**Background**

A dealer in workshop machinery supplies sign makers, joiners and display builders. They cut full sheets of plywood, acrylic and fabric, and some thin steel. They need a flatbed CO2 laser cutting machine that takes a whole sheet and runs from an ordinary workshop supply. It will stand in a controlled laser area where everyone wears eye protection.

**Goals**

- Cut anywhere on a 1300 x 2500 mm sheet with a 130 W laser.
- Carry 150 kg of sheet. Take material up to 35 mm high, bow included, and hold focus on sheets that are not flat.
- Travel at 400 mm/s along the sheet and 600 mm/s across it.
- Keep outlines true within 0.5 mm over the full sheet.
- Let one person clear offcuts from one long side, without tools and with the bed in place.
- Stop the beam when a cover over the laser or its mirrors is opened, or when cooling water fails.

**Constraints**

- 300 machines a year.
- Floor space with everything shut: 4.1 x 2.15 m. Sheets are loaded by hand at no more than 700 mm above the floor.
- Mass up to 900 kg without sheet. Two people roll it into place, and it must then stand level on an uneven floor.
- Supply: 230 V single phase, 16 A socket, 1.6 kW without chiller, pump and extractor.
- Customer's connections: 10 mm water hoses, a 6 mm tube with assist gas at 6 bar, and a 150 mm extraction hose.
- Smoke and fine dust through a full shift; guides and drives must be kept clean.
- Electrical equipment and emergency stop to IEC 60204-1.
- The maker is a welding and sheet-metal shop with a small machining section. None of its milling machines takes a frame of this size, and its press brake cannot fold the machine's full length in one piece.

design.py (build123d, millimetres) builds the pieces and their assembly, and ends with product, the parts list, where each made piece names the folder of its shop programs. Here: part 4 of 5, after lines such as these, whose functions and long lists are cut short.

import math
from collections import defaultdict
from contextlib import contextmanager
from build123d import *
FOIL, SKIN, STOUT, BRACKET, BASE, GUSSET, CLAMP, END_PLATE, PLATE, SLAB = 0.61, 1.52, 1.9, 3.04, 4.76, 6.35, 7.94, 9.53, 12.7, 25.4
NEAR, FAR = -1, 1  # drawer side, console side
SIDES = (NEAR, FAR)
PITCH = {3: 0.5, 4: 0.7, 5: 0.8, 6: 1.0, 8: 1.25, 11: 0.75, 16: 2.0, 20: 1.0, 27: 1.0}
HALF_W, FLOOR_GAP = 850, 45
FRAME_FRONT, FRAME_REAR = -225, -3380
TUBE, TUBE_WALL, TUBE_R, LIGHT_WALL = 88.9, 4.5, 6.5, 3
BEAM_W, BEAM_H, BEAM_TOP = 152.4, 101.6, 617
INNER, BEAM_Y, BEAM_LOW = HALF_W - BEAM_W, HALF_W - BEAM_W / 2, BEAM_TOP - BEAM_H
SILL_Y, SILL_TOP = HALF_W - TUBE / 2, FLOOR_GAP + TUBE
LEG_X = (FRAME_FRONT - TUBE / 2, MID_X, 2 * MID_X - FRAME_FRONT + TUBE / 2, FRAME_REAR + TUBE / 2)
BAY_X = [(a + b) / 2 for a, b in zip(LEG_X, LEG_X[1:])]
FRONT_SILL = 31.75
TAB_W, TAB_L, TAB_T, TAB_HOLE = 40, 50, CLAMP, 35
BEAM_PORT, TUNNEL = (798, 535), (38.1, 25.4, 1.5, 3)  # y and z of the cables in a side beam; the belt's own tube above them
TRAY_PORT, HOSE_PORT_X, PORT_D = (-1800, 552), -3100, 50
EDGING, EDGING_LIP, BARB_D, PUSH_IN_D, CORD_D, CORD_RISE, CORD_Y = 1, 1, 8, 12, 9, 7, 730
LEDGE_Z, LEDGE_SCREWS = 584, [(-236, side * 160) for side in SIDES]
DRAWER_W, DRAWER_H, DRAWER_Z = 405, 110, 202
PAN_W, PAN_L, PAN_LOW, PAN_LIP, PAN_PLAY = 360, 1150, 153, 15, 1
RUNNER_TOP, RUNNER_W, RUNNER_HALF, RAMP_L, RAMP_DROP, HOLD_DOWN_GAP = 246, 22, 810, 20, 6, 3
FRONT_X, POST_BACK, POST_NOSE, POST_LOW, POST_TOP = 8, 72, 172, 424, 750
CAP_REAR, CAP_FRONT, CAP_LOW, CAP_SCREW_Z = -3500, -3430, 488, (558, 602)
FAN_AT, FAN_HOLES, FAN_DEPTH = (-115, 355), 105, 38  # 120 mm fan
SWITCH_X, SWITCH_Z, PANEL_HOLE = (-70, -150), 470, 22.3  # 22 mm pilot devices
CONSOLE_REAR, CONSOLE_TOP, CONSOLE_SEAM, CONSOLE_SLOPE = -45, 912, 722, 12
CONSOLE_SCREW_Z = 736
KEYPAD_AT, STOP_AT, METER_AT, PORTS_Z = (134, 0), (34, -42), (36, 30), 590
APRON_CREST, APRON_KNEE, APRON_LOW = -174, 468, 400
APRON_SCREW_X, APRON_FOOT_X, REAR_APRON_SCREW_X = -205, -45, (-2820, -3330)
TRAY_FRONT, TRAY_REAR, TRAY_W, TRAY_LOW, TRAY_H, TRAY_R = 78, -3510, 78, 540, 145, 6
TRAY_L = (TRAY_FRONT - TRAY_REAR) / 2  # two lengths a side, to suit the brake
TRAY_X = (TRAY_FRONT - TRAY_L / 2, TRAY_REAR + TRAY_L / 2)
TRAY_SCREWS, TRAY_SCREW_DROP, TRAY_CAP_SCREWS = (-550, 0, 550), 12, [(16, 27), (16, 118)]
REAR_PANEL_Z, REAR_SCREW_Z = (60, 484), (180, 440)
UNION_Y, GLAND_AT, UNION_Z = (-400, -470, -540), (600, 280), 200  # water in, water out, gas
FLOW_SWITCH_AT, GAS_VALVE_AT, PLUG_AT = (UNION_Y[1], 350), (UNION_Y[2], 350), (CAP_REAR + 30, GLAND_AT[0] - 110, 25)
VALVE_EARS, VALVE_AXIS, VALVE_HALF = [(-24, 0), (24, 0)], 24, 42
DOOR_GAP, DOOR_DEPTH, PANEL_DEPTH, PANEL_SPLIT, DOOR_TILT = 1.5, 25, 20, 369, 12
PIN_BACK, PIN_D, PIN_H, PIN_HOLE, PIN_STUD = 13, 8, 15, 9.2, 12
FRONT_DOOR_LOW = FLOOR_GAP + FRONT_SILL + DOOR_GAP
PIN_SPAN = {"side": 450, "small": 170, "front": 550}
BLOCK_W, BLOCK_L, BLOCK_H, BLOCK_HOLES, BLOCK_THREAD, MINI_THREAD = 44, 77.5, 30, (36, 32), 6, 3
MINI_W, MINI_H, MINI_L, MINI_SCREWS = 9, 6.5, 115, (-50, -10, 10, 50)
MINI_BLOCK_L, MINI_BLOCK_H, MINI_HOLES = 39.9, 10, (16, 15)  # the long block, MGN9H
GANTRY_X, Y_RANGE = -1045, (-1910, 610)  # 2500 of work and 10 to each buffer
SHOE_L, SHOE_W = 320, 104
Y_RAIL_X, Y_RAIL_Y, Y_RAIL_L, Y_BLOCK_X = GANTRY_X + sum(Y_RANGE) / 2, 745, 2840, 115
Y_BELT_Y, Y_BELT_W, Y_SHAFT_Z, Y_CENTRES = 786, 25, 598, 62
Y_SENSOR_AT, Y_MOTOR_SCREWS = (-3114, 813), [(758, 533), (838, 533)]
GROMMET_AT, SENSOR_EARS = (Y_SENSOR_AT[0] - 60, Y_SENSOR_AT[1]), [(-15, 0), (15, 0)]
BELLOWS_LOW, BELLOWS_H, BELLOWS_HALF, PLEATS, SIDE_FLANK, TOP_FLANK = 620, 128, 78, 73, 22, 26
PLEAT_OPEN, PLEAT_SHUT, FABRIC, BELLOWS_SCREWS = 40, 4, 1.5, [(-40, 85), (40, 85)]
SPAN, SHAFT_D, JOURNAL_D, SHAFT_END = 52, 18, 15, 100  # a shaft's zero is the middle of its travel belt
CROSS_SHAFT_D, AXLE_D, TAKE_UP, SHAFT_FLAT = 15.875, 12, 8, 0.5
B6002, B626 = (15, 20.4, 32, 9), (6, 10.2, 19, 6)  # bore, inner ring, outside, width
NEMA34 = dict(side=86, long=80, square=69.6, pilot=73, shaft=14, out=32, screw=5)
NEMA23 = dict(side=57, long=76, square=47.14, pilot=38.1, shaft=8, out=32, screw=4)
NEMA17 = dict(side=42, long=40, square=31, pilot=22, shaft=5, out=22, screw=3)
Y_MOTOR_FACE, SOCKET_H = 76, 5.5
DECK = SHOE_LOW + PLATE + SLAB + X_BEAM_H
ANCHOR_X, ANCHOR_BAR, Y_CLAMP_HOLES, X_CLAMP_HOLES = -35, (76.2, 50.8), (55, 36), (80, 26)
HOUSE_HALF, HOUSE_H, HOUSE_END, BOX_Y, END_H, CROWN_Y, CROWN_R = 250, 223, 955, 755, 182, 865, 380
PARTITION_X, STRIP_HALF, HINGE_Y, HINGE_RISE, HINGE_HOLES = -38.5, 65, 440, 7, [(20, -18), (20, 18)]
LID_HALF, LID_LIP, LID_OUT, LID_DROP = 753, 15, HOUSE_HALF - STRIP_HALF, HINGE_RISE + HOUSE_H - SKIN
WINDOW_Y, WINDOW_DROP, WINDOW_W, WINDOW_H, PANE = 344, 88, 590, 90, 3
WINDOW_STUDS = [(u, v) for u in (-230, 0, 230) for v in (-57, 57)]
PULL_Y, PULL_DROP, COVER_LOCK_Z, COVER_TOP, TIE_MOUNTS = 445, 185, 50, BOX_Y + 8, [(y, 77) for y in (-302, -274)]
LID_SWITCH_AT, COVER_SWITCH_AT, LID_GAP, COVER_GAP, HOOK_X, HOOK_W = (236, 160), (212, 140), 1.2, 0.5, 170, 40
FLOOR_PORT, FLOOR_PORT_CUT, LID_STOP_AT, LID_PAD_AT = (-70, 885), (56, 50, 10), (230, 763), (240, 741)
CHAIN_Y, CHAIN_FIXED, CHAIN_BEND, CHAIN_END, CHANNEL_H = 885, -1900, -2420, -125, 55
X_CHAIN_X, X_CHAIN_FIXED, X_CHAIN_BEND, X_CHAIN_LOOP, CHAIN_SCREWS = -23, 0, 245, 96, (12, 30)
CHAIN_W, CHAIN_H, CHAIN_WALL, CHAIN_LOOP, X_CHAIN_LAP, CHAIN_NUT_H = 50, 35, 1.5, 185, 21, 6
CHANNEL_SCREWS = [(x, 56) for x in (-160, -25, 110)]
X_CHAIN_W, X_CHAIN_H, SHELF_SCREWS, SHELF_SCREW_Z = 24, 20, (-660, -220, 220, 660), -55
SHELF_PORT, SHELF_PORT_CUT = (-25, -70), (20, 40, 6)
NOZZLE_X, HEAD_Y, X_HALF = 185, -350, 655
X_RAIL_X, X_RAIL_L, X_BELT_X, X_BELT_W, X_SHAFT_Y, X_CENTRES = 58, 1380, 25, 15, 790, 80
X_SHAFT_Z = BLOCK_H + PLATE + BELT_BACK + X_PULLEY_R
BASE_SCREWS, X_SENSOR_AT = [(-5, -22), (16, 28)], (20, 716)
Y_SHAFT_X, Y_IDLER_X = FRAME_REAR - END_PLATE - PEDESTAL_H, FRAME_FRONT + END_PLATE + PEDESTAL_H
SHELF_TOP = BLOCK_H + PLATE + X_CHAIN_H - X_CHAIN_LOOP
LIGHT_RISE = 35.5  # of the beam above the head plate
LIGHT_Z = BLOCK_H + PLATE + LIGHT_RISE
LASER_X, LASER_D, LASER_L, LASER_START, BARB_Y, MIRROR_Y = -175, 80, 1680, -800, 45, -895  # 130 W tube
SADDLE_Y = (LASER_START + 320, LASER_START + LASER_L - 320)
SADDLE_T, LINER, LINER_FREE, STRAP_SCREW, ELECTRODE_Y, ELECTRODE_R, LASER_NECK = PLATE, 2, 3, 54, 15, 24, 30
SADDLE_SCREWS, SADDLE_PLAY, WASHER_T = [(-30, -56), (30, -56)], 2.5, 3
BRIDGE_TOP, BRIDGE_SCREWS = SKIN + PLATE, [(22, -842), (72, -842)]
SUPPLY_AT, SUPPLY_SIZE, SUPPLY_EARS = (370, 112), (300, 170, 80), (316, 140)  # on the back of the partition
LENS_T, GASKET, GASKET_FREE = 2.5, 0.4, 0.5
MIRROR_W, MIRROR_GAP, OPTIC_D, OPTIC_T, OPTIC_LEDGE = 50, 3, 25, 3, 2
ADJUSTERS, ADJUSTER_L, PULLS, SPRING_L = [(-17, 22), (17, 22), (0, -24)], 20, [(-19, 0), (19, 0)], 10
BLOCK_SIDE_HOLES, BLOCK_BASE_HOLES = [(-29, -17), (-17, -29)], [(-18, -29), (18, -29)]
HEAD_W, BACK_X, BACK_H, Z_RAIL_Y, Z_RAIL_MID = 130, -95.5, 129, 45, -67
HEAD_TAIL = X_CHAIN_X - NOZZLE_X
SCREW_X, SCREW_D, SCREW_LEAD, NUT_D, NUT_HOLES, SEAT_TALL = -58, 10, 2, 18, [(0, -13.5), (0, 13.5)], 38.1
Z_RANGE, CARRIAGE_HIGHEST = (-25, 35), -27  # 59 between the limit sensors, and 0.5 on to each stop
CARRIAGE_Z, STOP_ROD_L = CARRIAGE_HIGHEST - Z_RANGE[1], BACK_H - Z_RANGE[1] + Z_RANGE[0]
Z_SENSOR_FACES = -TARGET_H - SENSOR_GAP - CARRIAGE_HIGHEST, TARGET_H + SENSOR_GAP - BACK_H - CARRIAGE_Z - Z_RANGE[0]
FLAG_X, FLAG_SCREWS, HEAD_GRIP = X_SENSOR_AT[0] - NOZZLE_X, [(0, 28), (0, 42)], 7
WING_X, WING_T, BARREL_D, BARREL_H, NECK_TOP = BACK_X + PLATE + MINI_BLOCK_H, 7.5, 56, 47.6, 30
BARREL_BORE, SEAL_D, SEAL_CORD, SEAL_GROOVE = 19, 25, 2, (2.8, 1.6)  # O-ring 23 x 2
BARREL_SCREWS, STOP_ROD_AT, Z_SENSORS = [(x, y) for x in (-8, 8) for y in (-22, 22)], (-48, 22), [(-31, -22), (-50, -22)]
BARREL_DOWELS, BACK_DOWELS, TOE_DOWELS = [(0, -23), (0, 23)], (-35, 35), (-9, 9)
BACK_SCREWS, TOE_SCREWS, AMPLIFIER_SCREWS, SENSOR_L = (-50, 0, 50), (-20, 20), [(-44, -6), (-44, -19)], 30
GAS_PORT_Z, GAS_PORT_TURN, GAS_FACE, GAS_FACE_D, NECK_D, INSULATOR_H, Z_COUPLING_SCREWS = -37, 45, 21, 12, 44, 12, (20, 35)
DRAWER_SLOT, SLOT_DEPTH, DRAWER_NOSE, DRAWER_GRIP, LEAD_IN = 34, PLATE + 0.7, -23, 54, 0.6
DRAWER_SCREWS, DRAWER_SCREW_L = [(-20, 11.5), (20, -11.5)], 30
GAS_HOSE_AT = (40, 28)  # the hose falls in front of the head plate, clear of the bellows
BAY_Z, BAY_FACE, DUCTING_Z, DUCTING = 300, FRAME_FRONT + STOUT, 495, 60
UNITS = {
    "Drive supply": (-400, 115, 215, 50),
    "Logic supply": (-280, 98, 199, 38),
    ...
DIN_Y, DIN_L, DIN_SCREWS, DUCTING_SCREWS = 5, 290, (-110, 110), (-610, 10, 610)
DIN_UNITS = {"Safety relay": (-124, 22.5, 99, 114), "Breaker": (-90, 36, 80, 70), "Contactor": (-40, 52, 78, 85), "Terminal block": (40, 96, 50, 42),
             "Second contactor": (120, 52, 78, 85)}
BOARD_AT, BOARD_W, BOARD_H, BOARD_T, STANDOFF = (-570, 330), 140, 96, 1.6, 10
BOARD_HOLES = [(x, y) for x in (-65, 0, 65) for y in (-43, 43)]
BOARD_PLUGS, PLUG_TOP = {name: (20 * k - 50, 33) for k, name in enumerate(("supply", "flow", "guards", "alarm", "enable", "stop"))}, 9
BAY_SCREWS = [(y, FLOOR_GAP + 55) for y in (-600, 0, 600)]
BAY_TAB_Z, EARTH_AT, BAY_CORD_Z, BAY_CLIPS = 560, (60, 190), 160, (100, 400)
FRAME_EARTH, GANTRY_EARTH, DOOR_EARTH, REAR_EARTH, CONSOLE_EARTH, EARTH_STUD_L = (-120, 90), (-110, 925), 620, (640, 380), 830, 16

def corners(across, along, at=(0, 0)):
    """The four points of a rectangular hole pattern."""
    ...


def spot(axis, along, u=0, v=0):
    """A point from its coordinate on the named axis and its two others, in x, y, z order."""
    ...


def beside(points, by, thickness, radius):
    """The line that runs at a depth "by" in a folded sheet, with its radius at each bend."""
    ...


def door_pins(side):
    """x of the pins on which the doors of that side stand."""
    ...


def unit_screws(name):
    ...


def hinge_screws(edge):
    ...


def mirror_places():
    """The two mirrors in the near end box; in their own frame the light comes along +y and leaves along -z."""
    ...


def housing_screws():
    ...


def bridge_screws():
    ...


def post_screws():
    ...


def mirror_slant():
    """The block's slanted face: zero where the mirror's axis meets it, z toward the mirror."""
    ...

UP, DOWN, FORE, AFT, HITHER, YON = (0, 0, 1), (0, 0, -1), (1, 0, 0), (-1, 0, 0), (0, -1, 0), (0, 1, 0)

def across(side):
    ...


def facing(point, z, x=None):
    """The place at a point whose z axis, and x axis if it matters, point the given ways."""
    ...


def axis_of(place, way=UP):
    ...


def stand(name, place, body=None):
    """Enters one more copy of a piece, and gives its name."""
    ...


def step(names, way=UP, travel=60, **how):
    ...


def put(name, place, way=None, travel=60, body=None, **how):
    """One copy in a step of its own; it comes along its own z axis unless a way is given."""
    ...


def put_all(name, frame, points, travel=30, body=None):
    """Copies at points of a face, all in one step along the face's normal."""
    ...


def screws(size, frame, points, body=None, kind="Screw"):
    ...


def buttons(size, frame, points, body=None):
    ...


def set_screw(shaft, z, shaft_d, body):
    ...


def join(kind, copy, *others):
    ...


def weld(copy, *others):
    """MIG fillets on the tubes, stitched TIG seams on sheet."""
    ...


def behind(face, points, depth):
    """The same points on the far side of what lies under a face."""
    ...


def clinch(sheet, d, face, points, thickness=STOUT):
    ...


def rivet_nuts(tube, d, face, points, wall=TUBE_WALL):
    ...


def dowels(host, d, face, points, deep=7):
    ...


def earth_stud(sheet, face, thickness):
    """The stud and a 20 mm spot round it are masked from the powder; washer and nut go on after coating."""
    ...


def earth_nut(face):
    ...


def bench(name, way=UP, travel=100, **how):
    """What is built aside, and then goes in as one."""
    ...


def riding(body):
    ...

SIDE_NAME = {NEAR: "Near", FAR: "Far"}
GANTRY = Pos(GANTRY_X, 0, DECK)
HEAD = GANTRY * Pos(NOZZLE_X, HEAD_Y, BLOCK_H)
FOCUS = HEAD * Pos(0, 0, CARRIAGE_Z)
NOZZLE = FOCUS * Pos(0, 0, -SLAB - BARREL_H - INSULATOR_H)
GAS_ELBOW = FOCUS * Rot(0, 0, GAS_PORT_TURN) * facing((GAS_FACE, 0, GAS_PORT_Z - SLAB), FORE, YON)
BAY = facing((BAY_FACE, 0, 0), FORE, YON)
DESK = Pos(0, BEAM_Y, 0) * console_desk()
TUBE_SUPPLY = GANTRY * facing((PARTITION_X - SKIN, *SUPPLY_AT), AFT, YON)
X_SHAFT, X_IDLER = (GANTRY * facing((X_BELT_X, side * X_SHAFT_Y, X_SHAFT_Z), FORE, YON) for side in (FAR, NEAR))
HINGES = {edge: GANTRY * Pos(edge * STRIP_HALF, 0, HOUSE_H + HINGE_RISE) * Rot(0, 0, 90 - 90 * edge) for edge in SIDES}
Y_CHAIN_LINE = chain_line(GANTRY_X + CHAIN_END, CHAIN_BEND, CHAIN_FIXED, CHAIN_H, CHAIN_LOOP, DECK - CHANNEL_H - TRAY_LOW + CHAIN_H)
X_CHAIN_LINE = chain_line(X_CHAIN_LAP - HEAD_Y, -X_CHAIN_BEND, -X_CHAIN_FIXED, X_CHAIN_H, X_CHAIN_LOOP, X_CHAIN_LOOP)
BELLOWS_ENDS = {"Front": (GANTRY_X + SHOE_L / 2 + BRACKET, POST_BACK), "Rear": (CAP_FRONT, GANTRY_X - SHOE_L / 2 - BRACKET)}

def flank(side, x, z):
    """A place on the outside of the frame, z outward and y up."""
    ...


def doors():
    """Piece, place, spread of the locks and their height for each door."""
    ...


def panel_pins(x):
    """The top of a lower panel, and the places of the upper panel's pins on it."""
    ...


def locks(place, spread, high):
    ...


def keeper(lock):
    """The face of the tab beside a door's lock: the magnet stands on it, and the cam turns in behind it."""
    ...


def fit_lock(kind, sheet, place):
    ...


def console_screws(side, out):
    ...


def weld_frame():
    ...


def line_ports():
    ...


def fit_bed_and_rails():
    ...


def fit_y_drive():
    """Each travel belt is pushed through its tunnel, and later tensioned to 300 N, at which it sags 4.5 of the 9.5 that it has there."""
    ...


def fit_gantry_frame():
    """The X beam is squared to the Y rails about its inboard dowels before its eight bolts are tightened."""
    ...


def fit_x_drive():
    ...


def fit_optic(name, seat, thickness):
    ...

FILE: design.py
def fit_mirror(place):
    """Three adjusters set the plate off the block, and two springs press it back on them."""
    plate = place * mirror_slant() * Pos(0, 0, MIRROR_GAP)
    put("Mirror plate", plate)
    put_all("Mirror spring", plate * Pos(0, 0, PLATE), PULLS)
    screws("M4x35", plate * Pos(0, 0, PLATE + SPRING_L), PULLS)
    put_all("Lock nut M5x0.5", plate * Pos(0, 0, PLATE), ADJUSTERS)
    put_all("Mirror adjuster", plate * Pos(0, 0, ADJUSTER_L - MIRROR_GAP), ADJUSTERS)
    fit_optic("Mirror", plate * Pos(0, 0, OPTIC_LEDGE), OPTIC_T)


def fit_focus_slide():
    carriage = put("Z carriage", FOCUS, FORE)
    screws("M3x10", FOCUS * facing((WING_X + WING_T, 0, -SLAB / 2), FORE, YON), [at for side in SIDES for at in corners(*MINI_HOLES[::-1], (side * Z_RAIL_Y, 0))])
    join("press", put("Draw tube", FOCUS), carriage)
    for at, face, seat, out, back in zip(Z_SENSORS, Z_SENSOR_FACES, (0, -SLAB), (UP, DOWN), (DOWN, UP)):
        put("Limit sensor", FOCUS * facing((*at, face), back), out, 30)
        put("Lock nut M5x0.5", FOCUS * facing((*at, seat), out), travel=30)
    stop = FOCUS * Pos(*STOP_ROD_AT, 0)
    put("Z stop rod", stop * Pos(0, 0, -CARRIAGE_HIGHEST), travel=80)
    put("Nut M5", stop, travel=35)
    put("Nut M5", stop * facing((0, 0, -SLAB), DOWN), travel=25)
    barrel = FOCUS * Pos(0, 0, -SLAB)
    with bench("lens barrel", DOWN):
        dowels(put("Lens barrel", barrel), 4, barrel, BARREL_DOWELS)
        put("Lens seal", barrel * Pos(0, 0, SEAL_CORD / 2 - SLOT_DEPTH - SEAL_GROOVE[1]))
    screws("M4x35", FOCUS, BARREL_SCREWS)
    drawer = barrel * Pos(0, 0, -SLOT_DEPTH)
    with bench("lens drawer", path=[[0, 0, 0.5], [60, 0, 0]]):
        put("Lens drawer", drawer)
        put("Lens gasket", drawer * Pos(0, 0, OPTIC_LEDGE), travel=20)
        fit_optic("Lens", drawer * Pos(0, 0, OPTIC_LEDGE + GASKET), LENS_T)
    put_all("Drawer screw", drawer * Pos(0, 0, PLATE + DRAWER_SCREW_L), DRAWER_SCREWS, DRAWER_SCREW_L)
    put("Nozzle insulator", barrel * Pos(0, 0, -BARREL_H), DOWN)
    put("Nozzle", NOZZLE, DOWN)
    put("Gas elbow", GAS_ELBOW)
    amplifier = FOCUS * facing((AMPLIFIER_SCREWS[0][0], -BARREL_D / 2, -SLAB / 2), HITHER, FORE)
    put("Height amplifier", amplifier)
    screws("M3x25", amplifier * Pos(0, 0, 20), [(0, z + SLAB / 2) for _, z in AMPLIFIER_SCREWS])

def fit_head_plate(axis):
    """Motor and mirror are screwed on from below while the plate is still loose."""
    plate = put("Head plate", HEAD)
    put("Hex bolt M4x8", HEAD * facing((*Z_SENSORS[0], 0), DOWN), travel=15)
    put("Home flag", HEAD * Pos(FLAG_X, 0, 0), DOWN)
    buttons("M4x8", *behind(HEAD * Pos(FLAG_X, 0, 0), FLAG_SCREWS, STOUT))
    put("Z motor seat", axis * Pos(0, 0, PLATE))
    with bench("Z motor"):
        motor, coupling = axis * facing((0, 0, PLATE + SEAT_TALL), DOWN, FORE), axis * Rot(0, 0, 180)
        step([stand("Z stator", motor), stand("Z rotor", motor, "Z screw")])
        put("Z coupling", coupling * Pos(0, 0, sum(Z_COUPLING_SCREWS) / 2), DOWN, body="Z screw")
        set_screw(coupling, Z_COUPLING_SCREWS[1], NEMA17["shaft"] - 2 * SHAFT_FLAT, "Z screw")
    screws("M3x55", *behind(axis, corners(NEMA17["square"], NEMA17["square"]), 0))
    put("Beam sleeve", HEAD * Pos(0, 0, PLATE), travel=70)
    put("Mirror block", HEAD * Pos(0, 0, PLATE + LIGHT_RISE))
    screws("M4x20", *behind(HEAD, BLOCK_BASE_HOLES, 0))
    fit_mirror(HEAD * Pos(0, 0, PLATE + LIGHT_RISE))
    return plate


def fit_screw_bearing(screw, place, way):
    inner, outer = step([stand("Bearing 626 inner", place, "Z screw"), stand("Bearing 626 outer", place)], way)
    join("press", inner, screw)
    return outer


def fit_head():
    axis = HEAD * Pos(SCREW_X, 0, 0)
    with bench("head", UP, 250):
        back, edge = put("Head back plate", HEAD * Pos(BACK_X, 0, 0)), HEAD * Pos(BACK_X + PLATE / 2, 0, 0)
        dowels(back, 4, edge, [(0, y) for y in BACK_DOWELS])
        dowels(back, 4, *behind(edge, [(0, y) for y in TOE_DOWELS], BACK_H))
        for side in SIDES:
            rail = HEAD * facing((BACK_X + PLATE, side * Z_RAIL_Y, Z_RAIL_MID), FORE, UP)
            put("Z rail", rail)
            screws("M3x10", rail * Pos(0, 0, 3), [(z, 0) for z in MINI_SCREWS])
            put("Z block", rail * Pos(CARRIAGE_Z - SLAB / 2 - Z_RAIL_MID, 0, 0), UP, 100, "focus")
        with riding("focus"):
            fit_focus_slide()
        screw, _ = step([stand("Ball screw", axis, "Z screw"), stand("Ball nut", axis * Pos(0, 0, CARRIAGE_Z), "focus")], UP, 120)
        screws("M4x12", axis * Pos(0, 0, CARRIAGE_Z + 5), NUT_HOLES, "focus")
        lower = fit_screw_bearing(screw, axis * Pos(0, 0, -BACK_H - B626[3]), DOWN)
        with bench("head toe", DOWN):
            join("press", put("Head toe", HEAD * Pos(0, 0, -BACK_H)), lower)
            put("Hex bolt M4x8", HEAD * Pos(*Z_SENSORS[1], -BACK_H), travel=15)
        screws("M5x16", *behind(edge, [(0, y) for y in TOE_SCREWS], BACK_H + HEAD_GRIP))
        upper = fit_screw_bearing(screw, axis, UP)
        with bench("head plate"):
            join("press", fit_head_plate(axis), upper)
        screws("M5x20", edge * Pos(0, 0, PLATE), [(0, y) for y in BACK_SCREWS])
        set_screw(axis * Rot(0, 0, 180), Z_COUPLING_SCREWS[0], B626[0], "Z screw")
    screws("M5x12", HEAD * Pos(X_RAIL_X - NOZZLE_X, 0, HEAD_GRIP), corners(*BLOCK_HOLES[::-1]))
    put("X belt", X_IDLER, body="gantry", in_place="threaded")
    clamp = HEAD * facing((X_BELT_X - NOZZLE_X, 0, PLATE), DOWN, YON)
    put("X belt clamp", clamp, path=[[0, 0, 6], [-80, 0, 0]])
    screws("M4x16", HEAD * Pos(X_BELT_X - NOZZLE_X, 0, PLATE + CLAMP), corners(*X_CLAMP_HOLES[::-1]))
    put("X chain", GANTRY * Pos(X_CHAIN_X, 0, SHELF_TOP) * Rot(0, 0, -90), AFT, body="gantry")
    buttons("M4x8", *behind(GANTRY * Pos(X_CHAIN_X, X_CHAIN_FIXED, SHELF_TOP), [(0, y) for y in CHAIN_SCREWS], STOUT), "gantry")
    buttons("M4x8", HEAD * Pos(HEAD_TAIL, -X_CHAIN_LAP, PLATE + CHAIN_WALL), [(0, y) for y in CHAIN_SCREWS])


def fit_hose_clip(barb, place):
    join("clamp", put("Hose clip", place, travel=15), barb)


def fit_housing():
    switches = [GANTRY * facing((edge * LID_SWITCH_AT[0], 0, LID_SWITCH_AT[1]), YON, FORE) for edge in SIDES]
    cover_switches = {side: GANTRY * Rot(0, 0, 90 - 90 * side) * facing(spot("y", HOUSE_END, *COVER_SWITCH_AT), HITHER, UP) for side in SIDES}
    earth = GANTRY * Pos(*GANTRY_EARTH, SKIN)
    with bench("housing", UP, 300):
        trough = put("Tube trough", GANTRY)
        join("press", trough, *put_all("Stud M5x12", TUBE_SUPPLY * Pos(0, 0, -SKIN), corners(*SUPPLY_EARS)))
        with bench("top strip"):
            strip = put("Top strip", GANTRY * Pos(0, 0, HOUSE_H))
            clinch(strip, 4, GANTRY * Pos(0, 0, HOUSE_H), hinge_screws(-1), SKIN)
        weld(strip, trough)
        for side in SIDES:
            box = weld(put(f"{SIDE_NAME[side]} end box", GANTRY, across(side)), trough)
            join("press", box, *put_all("Clinch nut M4", GANTRY * Pos(0, 0, SKIN), [(x, side * (CHAIN_Y + y)) for x, y in CHANNEL_SCREWS]))
            for edge in SIDES:
                weld(put("Lid stop", GANTRY * Pos(edge * LID_STOP_AT[0], side * LID_STOP_AT[1], 0), DOWN), box)
            if side == FAR:
                for switch in switches:
                    weld(put("Switch pad", switch * Pos(0, 0, BOX_Y + SKIN)), box)
                earth_stud(box, earth, SKIN)
            with bench(f"{SIDE_NAME[side]} end frame", across(side), 220):
                frame = put("End frame", GANTRY * Rot(0, 0, 90 - 90 * side))
                weld(put("Switch pad", cover_switches[side] * Pos(0, 0, SKIN)), frame)
            weld(frame, box, strip)
    earth_nut(earth)
    put_all("Button screw M5x10", GANTRY * Pos(0, 0, SKIN), housing_screws(), HOUSE_H + 20)
    for side in SIDES:
        put("Floor port edging", GANTRY * Pos(FLOOR_PORT[0], side * FLOOR_PORT[1], SKIN), in_place="wound")
    for k, (side, edge) in enumerate(corners(2, 2)):
        join("glue", put("Lid pad", GANTRY * facing((edge * LID_PAD_AT[0], side * LID_PAD_AT[1], 0), DOWN), UP), f"Lid stop-{k + 1}")
    for switch in switches:
        put("Limit sensor", switch * Pos(0, 0, LID_HALF + LID_GAP), travel=20)
        put("Lock nut M5x0.5", switch * Pos(0, 0, BOX_Y + SKIN + GUSSET), travel=30)
    for switch in cover_switches.values():
        put("Limit sensor", switch * Pos(0, 0, COVER_GAP), travel=20)
        put("Lock nut M5x0.5", switch * Pos(0, 0, SKIN + GUSSET), travel=30)
    join("glue", trough, *put_all("Tie mount", GANTRY * facing((PARTITION_X, 0, 0), FORE, YON), TIE_MOUNTS, 8))
    put("Tube supply", TUBE_SUPPLY, path=[[-40, 0, 0], [0, 0, 220]])
    put_all("Nut M5", TUBE_SUPPLY * Pos(0, 0, 2), corners(*SUPPLY_EARS))


def fit_tube_and_mirrors():
    """All of the optics stand on the X beam; the housing only covers them."""
    with bench("mirror bridge", UP, HOUSE_H + 20):
        put("Mirror bridge", GANTRY * Pos(0, 0, SKIN))
        step([stand("Mirror post", GANTRY * place) for place in mirror_places()])
        screws("M4x20", *behind(GANTRY * Pos(0, 0, BRIDGE_TOP), post_screws(), PLATE))
    put_all("Screw M5x25", GANTRY * Pos(0, 0, BRIDGE_TOP), bridge_screws(), HOUSE_H + 20)
    for k, place in enumerate(mirror_places()):
        with bench(f"mirror {k + 1}", UP, 160):
            put("Mirror block", GANTRY * place)
            fit_mirror(GANTRY * place)
        screws("M4x60", GANTRY * place * facing((-MIRROR_W / 2, 0, 0), AFT, UP), BLOCK_SIDE_HOLES)
    saddles = [GANTRY * facing((LASER_X, y, LIGHT_Z), HITHER, FORE) for y in SADDLE_Y]
    for saddle in saddles:
        seat = put("Tube saddle", saddle, UP)
        put_all("Saddle washer", saddle * Pos(0, 0, SADDLE_T / 2), SADDLE_SCREWS)
        screws("M6x25", saddle * Pos(0, 0, SADDLE_T / 2 + WASHER_T), SADDLE_SCREWS)
        join("glue", put("Tube liner", saddle, UP), seat)
    tube = put("Laser tube", GANTRY * Pos(LASER_X, LASER_START, LIGHT_Z), path=[[0, 0, 20], [0, 1800, 0]])
    join("glue", put("Anode boot", GANTRY * Pos(LASER_X, LASER_START + LASER_L - ELECTRODE_Y, LIGHT_Z), FORE, 20), tube)
    for y, way in ((BARB_Y, 1), (LASER_L - BARB_Y, -1)):
        fit_hose_clip(tube, GANTRY * facing((LASER_X, LASER_START + y, LIGHT_Z + 19 * way), (0, 0, way)))
    for k, saddle in enumerate(saddles):
        with bench(f"strap {k + 1}", UP, 60):
            strap = put("Tube strap", saddle)
            join("glue", put("Tube liner", saddle * Rot(0, 0, 180), DOWN), strap)
        screws("M4x12", saddle * facing((0, 6, 0), YON, FORE), [(side * STRAP_SCREW, 0) for side in SIDES])


def fit_lids():
    for name, edge, opened in (("Tube lid", -1, 0), ("Front lid", 1, 180)):
        body, hinge = name.lower(), HINGES[edge]
        lid = hinge * Rot(0, -opened, 0)
        with riding(body), bench(body, UP, 260):
            sheet = put(name, lid)
            for side in SIDES if opened else ():
                window = lid * facing((LID_OUT, side * WINDOW_Y, -WINDOW_DROP), AFT, YON)
                join("press", sheet, *put_all("Stud M3x10", window, WINDOW_STUDS))
                put("Window", window * Pos(0, 0, SKIN), travel=20)
                put("Window frame", window * Pos(0, 0, SKIN + PANE), travel=20)
                put_all("Nut M3", window * Pos(0, 0, 2 * SKIN + PANE), WINDOW_STUDS, 15)
                join("snap", put("Flush pull", lid * facing((LID_OUT, side * PULL_Y, -PULL_DROP), FORE, YON)), sheet)
            for side in SIDES:
                along = Pos(0, side * HINGE_Y, 0)
                step([stand("Hinge leaf", lid * along), stand("Hinge base" if opened else "Plain hinge base", hinge * along, "gantry")], axis_of(lid, (-1, 0, 1)), 40)
                buttons("M4x6", lid * along * facing((0, 0, -HINGE_RISE - SKIN), DOWN, FORE), HINGE_HOLES)
        strip = GANTRY * Pos(0, 0, HOUSE_H)
        if opened:
            buttons("M4x6", *behind(strip, hinge_screws(edge), SKIN))
        else:
            buttons("M4x10", strip * Pos(0, 0, HINGE_RISE - 2), hinge_screws(edge))
    for side in SIDES:
        end = GANTRY * Rot(0, 0, 90 - 90 * side)
        fit_lock("cover", put("End cover", end, travel=HOUSE_H), end * facing((0, HOUSE_END + SKIN, COVER_LOCK_Z), YON, DOWN))


def fit_panel_device(name, place, nut, sheet=STOUT):
    put(name, place, travel=50)
    put(nut, place * facing((0, 0, -sheet), DOWN), travel=45)


def fit_electrics():
    for side in SIDES:
        fan = flank(side, *FAN_AT)
        put("Fan", fan * Pos(0, 0, -STOUT), path=[[0, -5 * side, 0], [0, 0, -100], [0, -200 * side, 0]])
        put("Fan guard", fan)
        screws("M4x50", fan * Pos(0, 0, 4), corners(FAN_HOLES, FAN_HOLES))
        put_all("Nyloc nut M4", *behind(fan, corners(FAN_HOLES, FAN_HOLES), STOUT + FAN_DEPTH), 12)
    for name, x in zip(("Key switch", "Start button"), SWITCH_X):
        fit_panel_device(name, flank(FAR, x, SWITCH_Z), "Panel nut M22")
    join("snap", put("Data ports", facing((POST_NOSE, BEAM_Y, PORTS_Z), FORE, UP)), "Far post front-1")
    join("glue", put("Rating plate", facing((POST_NOSE, -BEAM_Y, 636), FORE, YON)), "Near post front-1")
    rivet_nuts("Cross member-1", 6, BAY * Pos(0, 0, -STOUT), BAY_SCREWS)
    with bench("electrical plate", path=[[52, 0, 0], [0, 0, 560]]):
        plate = put("Electrical plate", Pos(FRAME_FRONT, 0, 0))
        join("press", plate, *put_all("Standoff", BAY * Pos(*BOARD_AT, -STOUT), BOARD_HOLES))
        ears, rail_ends = [*[at for name in UNITS for at in unit_screws(name)], *[(y, DUCTING_Z) for y in DUCTING_SCREWS]], [(DIN_Y + y, BAY_Z) for y in DIN_SCREWS]
        clinch(plate, 4, BAY, ears + rail_ends)
        earth_nut(earth_stud(plate, BAY * Pos(*EARTH_AT), STOUT))
        join("glue", plate, *put_all("Cord clip", BAY, [(y, BAY_CORD_Z) for y in BAY_CLIPS]))
        put("Interlock board", BAY * Pos(*BOARD_AT, STANDOFF - STOUT))
        buttons("M3x6", BAY * Pos(*BOARD_AT, STANDOFF - STOUT + BOARD_T), BOARD_HOLES)
        for name, (y, *_) in UNITS.items():
            put(name, BAY * Pos(y, BAY_Z))
        put("Wiring duct", BAY * Pos(0, DUCTING_Z))
        rail = put("DIN rail", BAY * Pos(DIN_Y, BAY_Z))
        buttons("M4x6", BAY * Pos(0, 0, 2), ears)
        buttons("M4x6", BAY * Pos(0, 0, 1), rail_ends)
        for name, (y, *_) in DIN_UNITS.items():
            join("snap", put(name.replace("Second contactor", "Contactor"), BAY * Pos(y, BAY_Z)), rail)
    buttons("M6x16", BAY, BAY_SCREWS)
    buttons("M6x10", BAY, [(side * (INNER - TAB_HOLE), BAY_TAB_Z) for side in SIDES])
    for k, side in enumerate(SIDES):
        rivet_nuts(f"Rear leg-{k + 1}", 6, facing((FRAME_REAR, side * SILL_Y, 0), AFT, HITHER), [(0, z) for z in REAR_SCREW_Z])
    with bench("rear panel", AFT, 150):
        panel = put("Rear panel", Pos(FRAME_REAR, 0, 0))
        earth_nut(earth_stud(panel, facing((FRAME_REAR, *REAR_EARTH), FORE), STOUT))
        fit_panel_device("Cable gland", facing((FRAME_REAR - STOUT, *GLAND_AT), AFT), "Panel nut M16")
        for name, y in zip(("Hose union", "Hose union", "Gas union"), UNION_Y):
            fit_panel_device(name, facing((FRAME_REAR - STOUT, y, UNION_Z), AFT), "Panel nut M16")
        for name, at in (("Flow switch", FLOW_SWITCH_AT), ("Gas valve", GAS_VALVE_AT)):
            clinch(panel, 4, facing((FRAME_REAR, *at), FORE, YON), VALVE_EARS)
            put(name, facing((FRAME_REAR, *at), FORE, YON))
            buttons("M4x6", facing((FRAME_REAR + 2, *at), FORE, YON), VALVE_EARS)
        for k, end in enumerate(SIDES):
            fit_hose_clip(f"Hose union-{k + 1}", facing((FRAME_REAR + 18, UNION_Y[k], UNION_Z), FORE))
            fit_hose_clip("Flow switch-1", facing((FRAME_REAR + VALVE_AXIS, FLOW_SWITCH_AT[0], FLOW_SWITCH_AT[1] + end * 30), (0, 0, end)))
    buttons("M6x16", facing((FRAME_REAR - STOUT, 0, 0), AFT, HITHER), [(side * SILL_Y, z) for side in SIDES for z in REAR_SCREW_Z])
    put("Mains plug", Pos(PLUG_AT) * Rot(0, 0, 90), AFT)
    with bench("console", UP, 80):
        top = put("Console top", Pos(0, BEAM_Y, 0))
        earth = earth_stud(top, facing((CONSOLE_REAR + STOUT, BEAM_Y, CONSOLE_EARTH), FORE), STOUT)
        for side in SIDES:
            weld(put("Console cheek", Pos(0, BEAM_Y + side * (BEAM_W + STOUT) / 2, 0), across(side)), top)
        earth_nut(earth)
        join("snap", put("Keypad", DESK * Pos(*KEYPAD_AT)), top)
        join("snap", put("Current meter", DESK * Pos(*METER_AT)), top)
        fit_panel_device("Stop button", DESK * Pos(*STOP_AT), "Panel nut M22")
    for side in SIDES:
        buttons("M4x6", *console_screws(side, STOUT))
    buttons("M4x6", facing((POST_NOSE + STOUT, BEAM_Y, CONSOLE_SCREW_Z), FORE), [(0, 0)])


def fit_covers():
    put("Rear apron", Pos(0, 0, 0), path=[[-12, 0, 0], [0, 0, 140]])
    buttons("M6x10", Pos(0, 0, BEAM_TOP), [(x, side * (INNER - TAB_HOLE)) for x in REAR_APRON_SCREW_X for side in SIDES])
    with bench("front apron", FORE, 450):
        apron = put("Front apron", Pos(0, 0, 0))
        for lock in locks(*doors()[-1][1:]):
            weld(put("Weld tab", keeper(lock) * Pos(0, TAB_HOLE, 0), DOWN), apron)
        with bench("dross ledge", DOWN):
            clinch(put("Dross ledge", Pos(0, 0, 0)), 4, Pos(0, 0, BEAM_TOP - STOUT), LEDGE_SCREWS)
        buttons("M4x6", Pos(0, 0, BEAM_TOP), LEDGE_SCREWS)
    buttons("M6x10", Pos(APRON_SCREW_X, 0, BEAM_TOP), [(0, side * (INNER - TAB_HOLE)) for side in SIDES])
    buttons("M6x10", facing((APRON_FOOT_X, 0, APRON_LOW), DOWN, FORE), [(0, side * (INNER - TAB_HOLE)) for side in SIDES])
    for side in SIDES:
        line = Pos(0, side * BEAM_Y, 0)
        with bench(f"{SIDE_NAME[side]} rear cap", AFT, 140):
            back = put("Rear cap back", line)
            cheeks = [weld(put(f"Rear cap {which} cheek", line * Pos(0, way * (BEAM_W - STOUT) / 2, 0), across(way)), back) for which, way in (("outer", side), ("inner", -side))]
            weld(put("Bellows seat", line * Pos(CAP_FRONT - BRACKET / 2, 0, BELLOWS_LOW), FORE), *cheeks)
        buttons("M4x8", flank(side, FRAME_REAR - END_PLATE / 2, 0), [(0, z) for z in CAP_SCREW_Z])
        for which, ends in BELLOWS_ENDS.items():
            put(f"{which} bellows", line * Pos(ends[0], 0, BELLOWS_LOW), in_place="opened")
            for x, way in zip(ends, (1, -1)):
                body = "gantry" if abs(x - GANTRY_X) < SHOE_L else "frame"
                buttons("M3x6", line * facing((x + 2 * way, 0, BELLOWS_LOW), (way, 0, 0), across(way)), BELLOWS_SCREWS, body)
        channel = GANTRY * Pos(0, side * CHAIN_Y, 0)
        with bench(f"{SIDE_NAME[side]} chain", path=[[0, 0, -8], [0, 120 * side, 0]]):
            with riding("gantry"):
                clinch(put(f"{SIDE_NAME[side]} chain channel", channel), 4, channel * Pos(CHAIN_END, 0, STOUT - CHANNEL_H), [(-x, 0) for x in CHAIN_SCREWS])
            put("Y chain", Pos(0, side * CHAIN_Y, TRAY_LOW + STOUT))
            buttons("M4x6", channel * Pos(CHAIN_END, 0, STOUT + CHAIN_WALL - CHANNEL_H), [(-x, 0) for x in CHAIN_SCREWS], "gantry")
        buttons("M4x6", channel * facing((0, 0, -STOUT), DOWN, FORE), [(x, -side * y) for x, y in CHANNEL_SCREWS], "gantry")
        for x, end in zip(TRAY_X, (1, -1)):
            face, points = flank(side, x, TRAY_LOW - TRAY_SCREW_DROP), [(u, 0) for u in TRAY_SCREWS]
            rivet_nuts(f"{SIDE_NAME[side]} side beam-1", 6, face, points)
            name = "Right chain tray" if end == side else "Left chain tray"
            put(name, Pos(x, side * HALF_W, TRAY_LOW) * Rot(0, 0, 90 - 90 * side), across(side), 120)
            buttons("M6x16", face * Pos(0, 0, STOUT), points)
            tip, (back, low), (_, high) = x + end * TRAY_L / 2, *TRAY_CAP_SCREWS
            face, points = flank(side, tip - end * back, TRAY_LOW) * Pos(0, 0, TRAY_W), [(0, low), (0, high)]
            with bench(f"{SIDE_NAME[side]} {name.lower()} cap", (end, 0, 0), 60):
                cap = put("Tray cap", facing((tip, side * (HALF_W + TRAY_W - STOUT), TRAY_LOW + (low + high) / 2), (0, 0, end * side), (end, 0, 0)))
                clinch(cap, 4, face * Pos(0, 0, -STOUT), points)
            buttons("M4x6", face, points)
        buttons("M4x8", *behind(Pos(CHAIN_FIXED, side * CHAIN_Y, TRAY_LOW), [(-x, 0) for x in CHAIN_SCREWS], 0))


def fit_doors_and_drawers():
    """A door is stood on its pins and swung shut; magnets hold it there, locked or not."""
    pins = {f"{SIDE_NAME[side]} sill-1": (Pos(0, side * (HALF_W - PIN_BACK), SILL_TOP), [(x, 0) for x in door_pins(side)]) for side in SIDES}
    pins["Front sill-1"] = Pos(FRONT_X - PIN_BACK, 0, FLOOR_GAP + FRONT_SILL), [(0, side * PIN_SPAN["front"]) for side in SIDES]
    for tube, where in pins.items():
        rivet_nuts(tube, 5, *where, LIGHT_WALL if tube == "Front sill-1" else TUBE_WALL)
    for where in [*pins.values(), *map(panel_pins, BAY_X[:2])]:
        put_all("Door pin", *where)
    for name, place, spread, high in doors():
        magnets = [put("Door magnet", keeper(lock)) for lock in locks(place, spread, high)]
        swing = {"turn": {"at": list(place.position), "axis": axis_of(place, FORE), "angle": DOOR_TILT}, "path": [[0, 0, PIN_H], axis_of(place, (0, 0, 120))]}
        if name == "Front door":
            with bench("front door", **swing):
                sheet = put(name, place)
                earth_nut(earth_stud(sheet, place * facing((DOOR_EARTH, SKIN, -PIN_BACK), YON), SKIN))
        else:
            sheet = put(name, place, **swing)
        join("magnet", sheet, *magnets)
        for lock in locks(place, spread, high):
            fit_lock("door", sheet, lock)
    for k, x in enumerate(BAY_X[:2]):
        with riding(f"drawer {k + 1}"), bench(f"drawer {k + 1}", HITHER, PAN_L + 20):
            tray = put("Drawer pan", Pos(x, -HALF_W, PAN_LOW))
            front = weld(put("Drawer front", flank(NEAR, x, DRAWER_Z)), tray)
            join("snap", put("Flush pull", flank(NEAR, x, DRAWER_Z) * Pos(0, 0, SKIN)), front)


def build():
    weld_frame()
    line_ports()
    fit_bed_and_rails()
    fit_y_drive()
    with riding("gantry"):
        fit_gantry_frame()
        fit_x_drive()
        with riding("carriage"):
            fit_head()
        fit_housing()
        fit_tube_and_mirrors()
        fit_lids()
    fit_electrics()
    fit_covers()
    fit_doors_and_drawers()


# ======== Cables and hoses
# A route is a row of corners, (body, point) or (body, point, radius); cables that share a way lie in lanes side by side.
# Their ties, ring lugs and plugs are not drawn

POWER, SIGNAL, EARTH, HIGH_VOLTAGE, WATER, GAS = "black rubber", "dark grey plastic", "green plastic", "red plastic", "#d8e4ea plastic", "blue plastic"
taken = defaultdict(int)


def next_free(name):
    taken[name] += 1
    return taken[name] - 1


def on(body, *points):
    """Corners in the frame of a body."""
    place = {"frame": Pos(0, 0, 0), "gantry": GANTRY, "tube lid": GANTRY, "carriage": HEAD, "focus": FOCUS}[body]
    return [(body, (place * Pos(*point[:3])).position, *point[3:]) for point in map(tuple, points)]


def cable(d, finish, *routes):
    """Rounds each corner to four diameters, or to its own radius."""
    row = [corner for route in routes for corner in route]
    runs = [b[1] - a[1] for a, b in zip(row, row[1:])]
    through = [(row[0][0], row[0][1], runs[0])]
    for k, ((body, point, *radius), before, after) in enumerate(zip(row[1:], runs, runs[1:])):
        room = min(before.length * (0.49 if k else 0.98), after.length * (0.49 if k < len(runs) - 2 else 0.98))
        back = min(room, max(2 * d, (radius[0] if radius else 4 * d) * math.tan(math.radians(before.get_angle(after)) / 2)))
        through += [(body, point - before.normalized() * back, before), (body, point + after.normalized() * back, after)]
    through.append((row[-1][0], row[-1][1], runs[-1]))
    return {"d": d, "finish": finish, "through": [[body, [round(v, 2) for v in at], [round(v, 4) for v in way.normalized()]] for body, at, way in through]}


def arched(d, finish, rising, falling):
    """A free arch between two routes, which rolls as one of them moves up and down."""
    return {"d": d, "finish": finish, "through": cable(d, finish, rising)["through"] + cable(d, finish, falling)["through"]}


def in_bay(*points):
    return on("frame", *[(BAY_FACE + depth, y, z) for y, z, depth in points])


def terminal(name, lane):
    """From the next free terminal of a unit, or a plug of the board, up through a slot into the duct."""
    if name in BOARD_PLUGS:
        y, z = (a + b for a, b in zip(BOARD_AT, BOARD_PLUGS[name]))
        return in_bay((y, z, STANDOFF + PLUG_TOP), (y, z, 36), (y, *lane))
    (y, width, high, _), k = {**UNITS, **DIN_UNITS}[name], next_free(name)
    slots = [slot for slot in range(-640, 641, 20) if abs(slot - y) < width / 2 - 3]
    return in_bay((slots[k % len(slots)], BAY_Z + high / 2, 12 + 7 * (k // len(slots))), (slots[k % len(slots)], *lane))


def duct_lane():
    k = next_free("duct")
    return DUCTING_Z - 1 + 6.5 * (k % 5), 13 + 7 * (k // 5 % 5)


def link(first, second):
    """From one unit to another along the duct."""
    lane = duct_lane()
    return terminal(first, lane) + terminal(second, lane)[::-1]


def to_post(name, side):
    """From a unit along the duct into a corner post."""
    (z, depth), k = duct_lane(), next_free(f"post {side}")
    return terminal(name, (z, depth)) + in_bay((side * 665, z, depth), (side * 730, z - 4, 70 + 7 * (k % 4)))


def beam_lane(side, k):
    return side * (BEAM_PORT[0] - 22 + 9 * (k % 6)), BEAM_PORT[1] + 5 - 10 * (k // 6)


def to_beam(name, side, k):
    """On through the end plate into a side beam."""
    return to_post(name, side) + on("frame", (FRAME_FRONT + 85, *beam_lane(side, k)), (FRAME_FRONT - 200, *beam_lane(side, k)))


def out_of_beam(side, k, dx, dy):
    """Along the beam's floor and down through its rear port."""
    y, z = side * (Y_RAIL_Y + dy), beam_lane(side, k)[1]
    return on("frame", (HOSE_PORT_X + dx, y, z + 8), (HOSE_PORT_X + dx, y, 440))


def chain_lane(side, k):
    """x at which lane k rises into the end box, and its y in the chain."""
    off = (0.5, 9, 17.5, -8.5, -15, -20)[k] if side == NEAR else 6.5 * (k - 2.5)
    return FLOOR_PORT[0] + off, side * (CHAIN_Y + off)


def y_chain(side, k, beam_y, rise=40, beam_z=BEAM_PORT[1] + 5):
    """From under the belt's tunnel through the beam's side port, round the Y chain and up into the end box."""
    x, y = chain_lane(side, k)
    port_x, port_z = TRAY_PORT[0] + 0.95 * (x - FLOOR_PORT[0]), TRAY_PORT[1] + 6
    top, sag, *bend, fixed = [(u, y, v + TRAY_LOW + STOUT, *radius) for u, v, *radius in beside(Y_CHAIN_LINE, CHAIN_H / 2, CHAIN_H, 0)]
    return [*on("frame", (port_x, side * beam_y, beam_z), (port_x, y, port_z), fixed, *bend[::-1]),
            *on("gantry", (sag[0] - GANTRY_X, y, sag[2] - DECK), (x, y, top[2] - DECK), (x, y, rise))]


def under_shelf(k, lane):
    """From the far end box down behind the X beam, and along under the shelf to the X chain."""
    drop = BOX_Y + 32 + 10 * lane
    return on("gantry", (chain_lane(FAR, k)[0], 825, 40), (X_CHAIN_X, drop, 30), (X_CHAIN_X, drop - 30, -78), (X_CHAIN_X + 7 * lane, 690, -78), (X_CHAIN_X + 7 * lane, SHELF_PORT[1], -78))


def x_chain(lane, rise):
    """Round the X chain, and up behind the head."""
    x = X_CHAIN_X + 7 * lane
    top, *bend, fixed = [(x, -u, v + SHELF_TOP, *radius) for u, v, *radius in beside(X_CHAIN_LINE, X_CHAIN_H / 2, X_CHAIN_H, 0)]
    return on("gantry", (x, SHELF_PORT[1], fixed[2]), *bend[::-1]) + on("carriage", (x - NOZZLE_X, -62, top[2] - BLOCK_H), (x - NOZZLE_X, -62, rise))


def up_post(name, k):
    """Up the far post and through its top into the console."""
    x = (POST_BACK + POST_NOSE) / 2 + 9 * (k - 1.5)
    return to_post(name, FAR) + on("frame", (x, BEAM_Y, 500 + 8 * k), (x, BEAM_Y, 780))


def to_console(name, at, depth, k):
    """On to the back of a fitting in the desk."""
    return up_post(name, k) + on("frame", *[(DESK * Pos(*at, -depth - more)).position for more in (35, 0)])


def to_tube_supply(name, k):
    """By lane k of the near chain, and along the trough's floor."""
    x, end = PARTITION_X - 23 - 8 * k, SUPPLY_AT[0] - SUPPLY_SIZE[0] / 2
    return [*to_beam(name, NEAR, k - 3), *y_chain(NEAR, k, -beam_lane(NEAR, k - 3)[0], 50),
            *on("gantry", (x, -790, 50), (x, -680, 6), (x, end - 140, 6), (x, end - 50, 50), (x, end, 50))]


def rear_unit(at, end):
    """Into the top (1) or the bottom (-1) of the flow switch or gas valve."""
    return on("frame", *[(FRAME_REAR + VALVE_AXIS, at[0], at[1] + end * reach) for reach in (80, VALVE_HALF)])


def hose_port(k):
    """Up through the near beam's floor, and on into lane k of the near chain."""
    x, y, z = HOSE_PORT_X - 6, Y_RAIL_Y + 11 - 11 * k, BEAM_PORT[1] + 10
    return on("frame", (x, -y, 430 - 14 * k), (x, -y, z)) + y_chain(NEAR, k, y, beam_z=BEAM_PORT[1] - 2)


def hinge_strap(way):
    """Down from a screw of the tube lid's hinge, far enough for the lid to open."""
    x, y = HINGE_HOLES[1]
    return [(way * x - STRIP_HALF, y - HINGE_Y, HOUSE_H - SKIN - drop) for drop in (2.2, 70)]

def wiring():
    union_x, (gland_y, gland_z), breaker_y = FRAME_REAR + 30, GLAND_AT, DIN_UNITS["Breaker"][0]
    far = [chain_lane(FAR, k) for k in range(5)]
    inlet, outlet, pin_x = LASER_START + LASER_L - BARB_Y, LASER_START + BARB_Y, LASER_X + ELECTRODE_R
    cathode, anode, lead_x = LASER_START + ELECTRODE_Y, LASER_START + LASER_L - ELECTRODE_Y, LASER_X + 65
    low_end, high_end = (SUPPLY_AT[0] + end * SUPPLY_SIZE[0] / 2 for end in SIDES)
    motor_y, motor_z = Y_BELT_Y - Y_MOTOR_FACE - NEMA34["long"] - SOCKET_H, Y_SHAFT_Z - Y_CENTRES
    home_x, home_y, home_z = *GROMMET_AT, BEAM_TOP + PLATE + 18
    amplifier, elbow = -BARREL_D / 2 - 20, (FOCUS.inverse() * GAS_ELBOW * Pos(0, 20, 14)).position
    (upper_x, _), (lower_x, _) = Z_SENSORS
    (switch_x, switch_z), switch_y, door_x = LID_SWITCH_AT, LID_HALF + LID_GAP + SENSOR_L, FRONT_X - PIN_BACK
    (cover_x, cover_z), cover_y = COVER_SWITCH_AT, HOUSE_END - COVER_GAP - SENSOR_L
    near_cover, far_cover = ([(side * cover_x, side * y, cover_z) for y in (cover_y - 30, cover_y)] for side in SIDES)
    socket_z, runner_z, post_x = PLATE + SEAT_TALL + NEMA17["long"] + SOCKET_H / 2, RUNNER_TOP + CORD_RISE, FRAME_FRONT + 45
    mains = [("Breaker", "Mains filter"), ("Mains filter", "Logic supply"), ("Mains filter", "Contactor"), ("Second contactor", "Drive supply"),
             *[("Drive supply", f"{axis} driver") for axis in "YXZ"]]
    signals = [("Logic supply", "Terminal block"), *[("Terminal block", name) for name in ("Controller", "Height controller", "Safety relay", "supply")],
               *[("Controller", name) for name in ("Y driver", "X driver", "Height controller")], ("Height controller", "Z driver"),
               ("alarm", "Controller"), ("stop", "Safety relay"), ("Contactor", "Controller")]
    return [
        # Mains cord, sheltered under the far side beam; earth; and the links inside the bay
        cable(CORD_D, POWER, on("frame", PLUG_AT, (PLUG_AT[0], gland_y, PLUG_AT[2]), (PLUG_AT[0], gland_y, gland_z), (HOSE_PORT_X, gland_y, gland_z),
                                (LEG_X[2] - 150, CORD_Y, runner_z), (LEG_X[0] - 200, CORD_Y, runner_z), (LEG_X[0], CORD_Y, BAY_CORD_Z), (post_x, CORD_Y, BAY_CORD_Z),
                                (post_x, 600, BAY_CORD_Z)),
              in_bay((480, BAY_CORD_Z, CORD_RISE), (breaker_y, BAY_CORD_Z, CORD_RISE), (breaker_y, BAY_Z - 40, 30))),
        cable(4, EARTH, in_bay((EARTH_AT[0], BAY_Z - 25, 14), (EARTH_AT[0], EARTH_AT[1] + 2.5, 8))),
        cable(4, EARTH, in_bay((breaker_y + 4, 225, 22), (0, 225, 22), (0, BAY_Z - 25, 22))),
        cable(4, EARTH, in_bay((20, BAY_Z - 25, 22), (20, 125, 22)), on("frame", *[spot("y", y, *FRAME_EARTH) for y in (600, INNER + STOUT - EARTH_STUD_L)])),
        cable(4, EARTH, on("frame", *[(FRAME_EARTH[0], INNER - 9, z) for z in (FRAME_EARTH[1] + 2.5, 150)], (-60, 380, 150),
                           *[(door_x, DOOR_EARTH, z) for z in (150, FRONT_DOOR_LOW + EARTH_STUD_L)])),
        cable(4, EARTH, to_beam("Terminal block", FAR, 5), y_chain(FAR, 5, 817), on("gantry", (*GANTRY_EARTH, 40), (*GANTRY_EARTH, EARTH_STUD_L))),
        cable(4, EARTH, to_beam("Terminal block", FAR, 7), out_of_beam(FAR, 7, 10, 8),
              on("frame", *[(x, *REAR_EARTH) for x in (HOSE_PORT_X - 100, FRAME_REAR - STOUT + EARTH_STUD_L)])),
        cable(4, EARTH, up_post("Terminal block", 0), on("frame", (40, BEAM_Y, 800), *[(CONSOLE_REAR + x, BEAM_Y, CONSOLE_EARTH) for x in (45, EARTH_STUD_L)])),
        cable(3, EARTH, on("gantry", *hinge_strap(1)), on("tube lid", *hinge_strap(-1)[::-1])),
        *[cable(6, POWER, link(*pair)) for pair in mains],
        *[cable(4, SIGNAL, link(*pair)) for pair in signals],
        # Fans, key switch, start button and console
        *[cable(4, SIGNAL, to_post("Terminal block", side), on("frame", (FAN_AT[0], side * 770, 490), (FAN_AT[0], side * 770, FAN_AT[1]), (FAN_AT[0], side * 810, FAN_AT[1])))
          for side in SIDES],
        *[cable(4, SIGNAL, to_post(name, FAR), on("frame", (x, 770, SWITCH_Z), (x, HALF_W - 42, SWITCH_Z))) for name, x in zip(("Terminal block", "Safety relay"), SWITCH_X)],
        cable(4, SIGNAL, to_console("Safety relay", STOP_AT, 42, 1)),
        cable(4, SIGNAL, to_console("Controller", METER_AT, 30, 2)),
        cable(5, SIGNAL, to_console("Controller", KEYPAD_AT, 25, 3)),
        cable(5, SIGNAL, to_post("Controller", FAR), on("frame", (40, BEAM_Y - 8, PORTS_Z), (POST_NOSE - 25, BEAM_Y - 8, PORTS_Z))),
        # Y motor, Y home sensor, flow switch and gas valve
        cable(6, POWER, to_beam("Y driver", FAR, 6), out_of_beam(FAR, 6, 0, 0),
              on("frame", (-3250, 540, 440), (-3320, 540, motor_z), (Y_SHAFT_X, 540, motor_z), (Y_SHAFT_X, motor_y, motor_z))),
        cable(4, SIGNAL, to_beam("Controller", FAR, 11), on("frame", (home_x, home_y, BEAM_PORT[1]), (home_x, home_y, home_z), (Y_SENSOR_AT[0] - 9, home_y, home_z))),
        *[cable(4, SIGNAL, to_beam(name, NEAR, k), out_of_beam(NEAR, k, 10, dy), on("frame", (-3200, *at), (FRAME_REAR + 48, *at)))
          for name, k, dy, at in (("flow", 6, -6, FLOW_SWITCH_AT), ("Second contactor", 7, 6, GAS_VALVE_AT))],
        # Far chain: Z motor, X motor, the head's sensors, X home sensor, and the sensors of both lids and both end covers
        cable(5, POWER, to_beam("Z driver", FAR, 0), y_chain(FAR, 0, 772), under_shelf(0, -1), x_chain(-1, socket_z),
              on("carriage", (SCREW_X, -62, socket_z), (SCREW_X, -8, socket_z))),
        cable(6, POWER, to_beam("X driver", FAR, 1), y_chain(FAR, 1, 781, X_SHAFT_Z), on("gantry", (X_BELT_X + SPAN / 2 - NEMA23["long"] - SOCKET_H, far[1][1], X_SHAFT_Z))),
        arched(5, SIGNAL, to_beam("Height controller", FAR, 2) + y_chain(FAR, 2, 790) + under_shelf(2, 0) + x_chain(0, 60),
               on("focus", (-51, -70, 60 - CARRIAGE_Z), (-51, -70, -12), (-51, amplifier, -12))),
        cable(4, SIGNAL, to_beam("Controller", FAR, 3), y_chain(FAR, 3, 799),
              on("gantry", (far[3][0], 835, 40), (X_CHAIN_X, 805, 30), (X_CHAIN_X, 790, -20), (-2, 770, -20), (-2, X_SENSOR_AT[1], -20), (-2, X_SENSOR_AT[1], 14),
                 (X_SENSOR_AT[0] - 9, X_SENSOR_AT[1], 14))),
        cable(5, SIGNAL, to_beam("guards", FAR, 4), y_chain(FAR, 4, 808, switch_z), on("gantry", (switch_x, far[4][1], switch_z), (switch_x, switch_y, switch_z))),
        cable(3, SIGNAL, on("gantry", *[(edge * switch_x, y, switch_z) for edge in SIDES for y in (switch_y, switch_y + 20)[::-edge]])),
        cable(3, SIGNAL, on("gantry", (-switch_x, switch_y, switch_z), (-switch_x, switch_y + 30, switch_z), *far_cover)),
        cable(3, SIGNAL, on("gantry", *far_cover[::-1], *[(PARTITION_X + 8, y, HOUSE_H - 18) for y in (BOX_Y + 45, -BOX_Y - 45)], *near_cover)),
        # On the focus slide: both limit sensors and the nozzle go to the amplifier
        cable(2, SIGNAL, on("focus", (*Z_SENSORS[0], Z_SENSOR_FACES[0] - SENSOR_L), (*Z_SENSORS[0], -46), (upper_x, -36, -46), (upper_x, -36, -SLAB / 2 - 22))),
        cable(2, SIGNAL, on("focus", (*Z_SENSORS[1], Z_SENSOR_FACES[1] + SENSOR_L), (*Z_SENSORS[1], 14), (lower_x, -40, 14), (lower_x, -40, 14 - SLAB / 2))),
        cable(2, SIGNAL, on("focus", (-32, -43, -SLAB / 2 - 22), (-32, -43, -86.5), (-8.4, -11.2, -86.5))),
        # Near chain: water out, gas, water in, and the tube supply's mains, control and enable cables
        *[cable(d, finish, on("frame", (union_x, at[0], UNION_Z), (union_x + 80, at[0], UNION_Z), (union_x + 80, at[0], at[1] - 80)), rear_unit(at, -1))
          for d, finish, at in ((10, WATER, FLOW_SWITCH_AT), (6, GAS, GAS_VALVE_AT))],
        cable(10, WATER, rear_unit(FLOW_SWITCH_AT, 1)[::-1], hose_port(0),
              on("gantry", (-75, outlet, 40), (-75, outlet, 155), (LASER_X, outlet, 155), (LASER_X, outlet, LIGHT_Z + 30))),
        arched(6, GAS, [*rear_unit(GAS_VALVE_AT, 1)[::-1], *hose_port(1), *on("gantry", (-52, -830, 30), (X_CHAIN_X, -780, 26), (X_CHAIN_X, -690, SHELF_TOP + 10)),
                        *x_chain(1, 68), *on("carriage", (-110, 51, 68), (-110, 51, 92))],
               on("focus", (*GAS_HOSE_AT, 70 - CARRIAGE_Z), (*GAS_HOSE_AT, 20), (elbow.X, elbow.Y, -10), elbow)),
        cable(10, WATER, on("frame", (union_x, UNION_Y[0], UNION_Z), (HOSE_PORT_X, UNION_Y[0], UNION_Z)), hose_port(2),
              on("gantry", (-58, -790, 40), (-58, -680, 8), (-58, 700, 8), (-58, inlet, 12), (LASER_X, inlet, 12), (LASER_X, inlet, LIGHT_Z - 30))),
        cable(7, POWER, to_tube_supply("Second contactor", 3)),
        cable(5, SIGNAL, to_tube_supply("Controller", 4)),
        cable(4, SIGNAL, to_tube_supply("enable", 5)),
        # The tube's two leads stay inside its compartment, and never flex
        cable(4, POWER, on("gantry", (lead_x, low_end, LIGHT_Z), (lead_x, cathode, LIGHT_Z), (pin_x, cathode, LIGHT_Z))),
        cable(6, HIGH_VOLTAGE, on("gantry", (lead_x, high_end, LIGHT_Z), (lead_x, anode, LIGHT_Z), (pin_x, anode, LIGHT_Z))),
        # The safety relay works both contactors, whose poles lie in series
        cable(6, POWER, link("Contactor", "Second contactor")),
        *[cable(4, SIGNAL, link(*pair)) for pair in (("Safety relay", "Contactor"), ("Safety relay", "Second contactor"), ("Contactor", "Second contactor"))],
    ]


# ======== What each piece is

WHITE, BLUE, BLACK = "#e2e2da paint", "#23599a paint", "black paint"
S235, DC01, AL, AL_SECTION = "mild steel S235", "steel DC01", "aluminium 6061-T6", "aluminium 6063-T6"


def made(material, finish, *names, **more):
    return {name: {"folder": name.lower().replace(" ", "_").replace("-", "_"), "material": material, "finish": finish, **more} for name in names}


def bought(title, material, finish, grams, *threads):
    return {"bought": title, "material": material, "finish": finish, "grams": grams, **({"threads": list(threads)} if threads else {})}


def thread(male, d, start, end, at=(0, 0), axis="z", pitch=None):
    return {"male": male, "d": d, "pitch": pitch or PITCH[d], "from": list(spot(axis, start, *at)), "to": list(spot(axis, end, *at))}


def motor_pieces(axis, title, motor, grams):
    tapped_holes = [thread(False, motor["screw"], 0, -2 * motor["screw"], at) for at in corners(motor["square"], motor["square"])]
    return {f"{axis} stator": bought(title, "steel", BLACK, 0.75 * grams, *tapped_holes), f"{axis} rotor": bought(title, "steel", "steel", 0.25 * grams)}


def hub_threads(bore, d, z, pair):
    return [thread(False, 4, way * bore / 2, way * d / 2, (0, z), axis) for axis, way in (("y", 1), ("x", -1))[:1 + pair]]
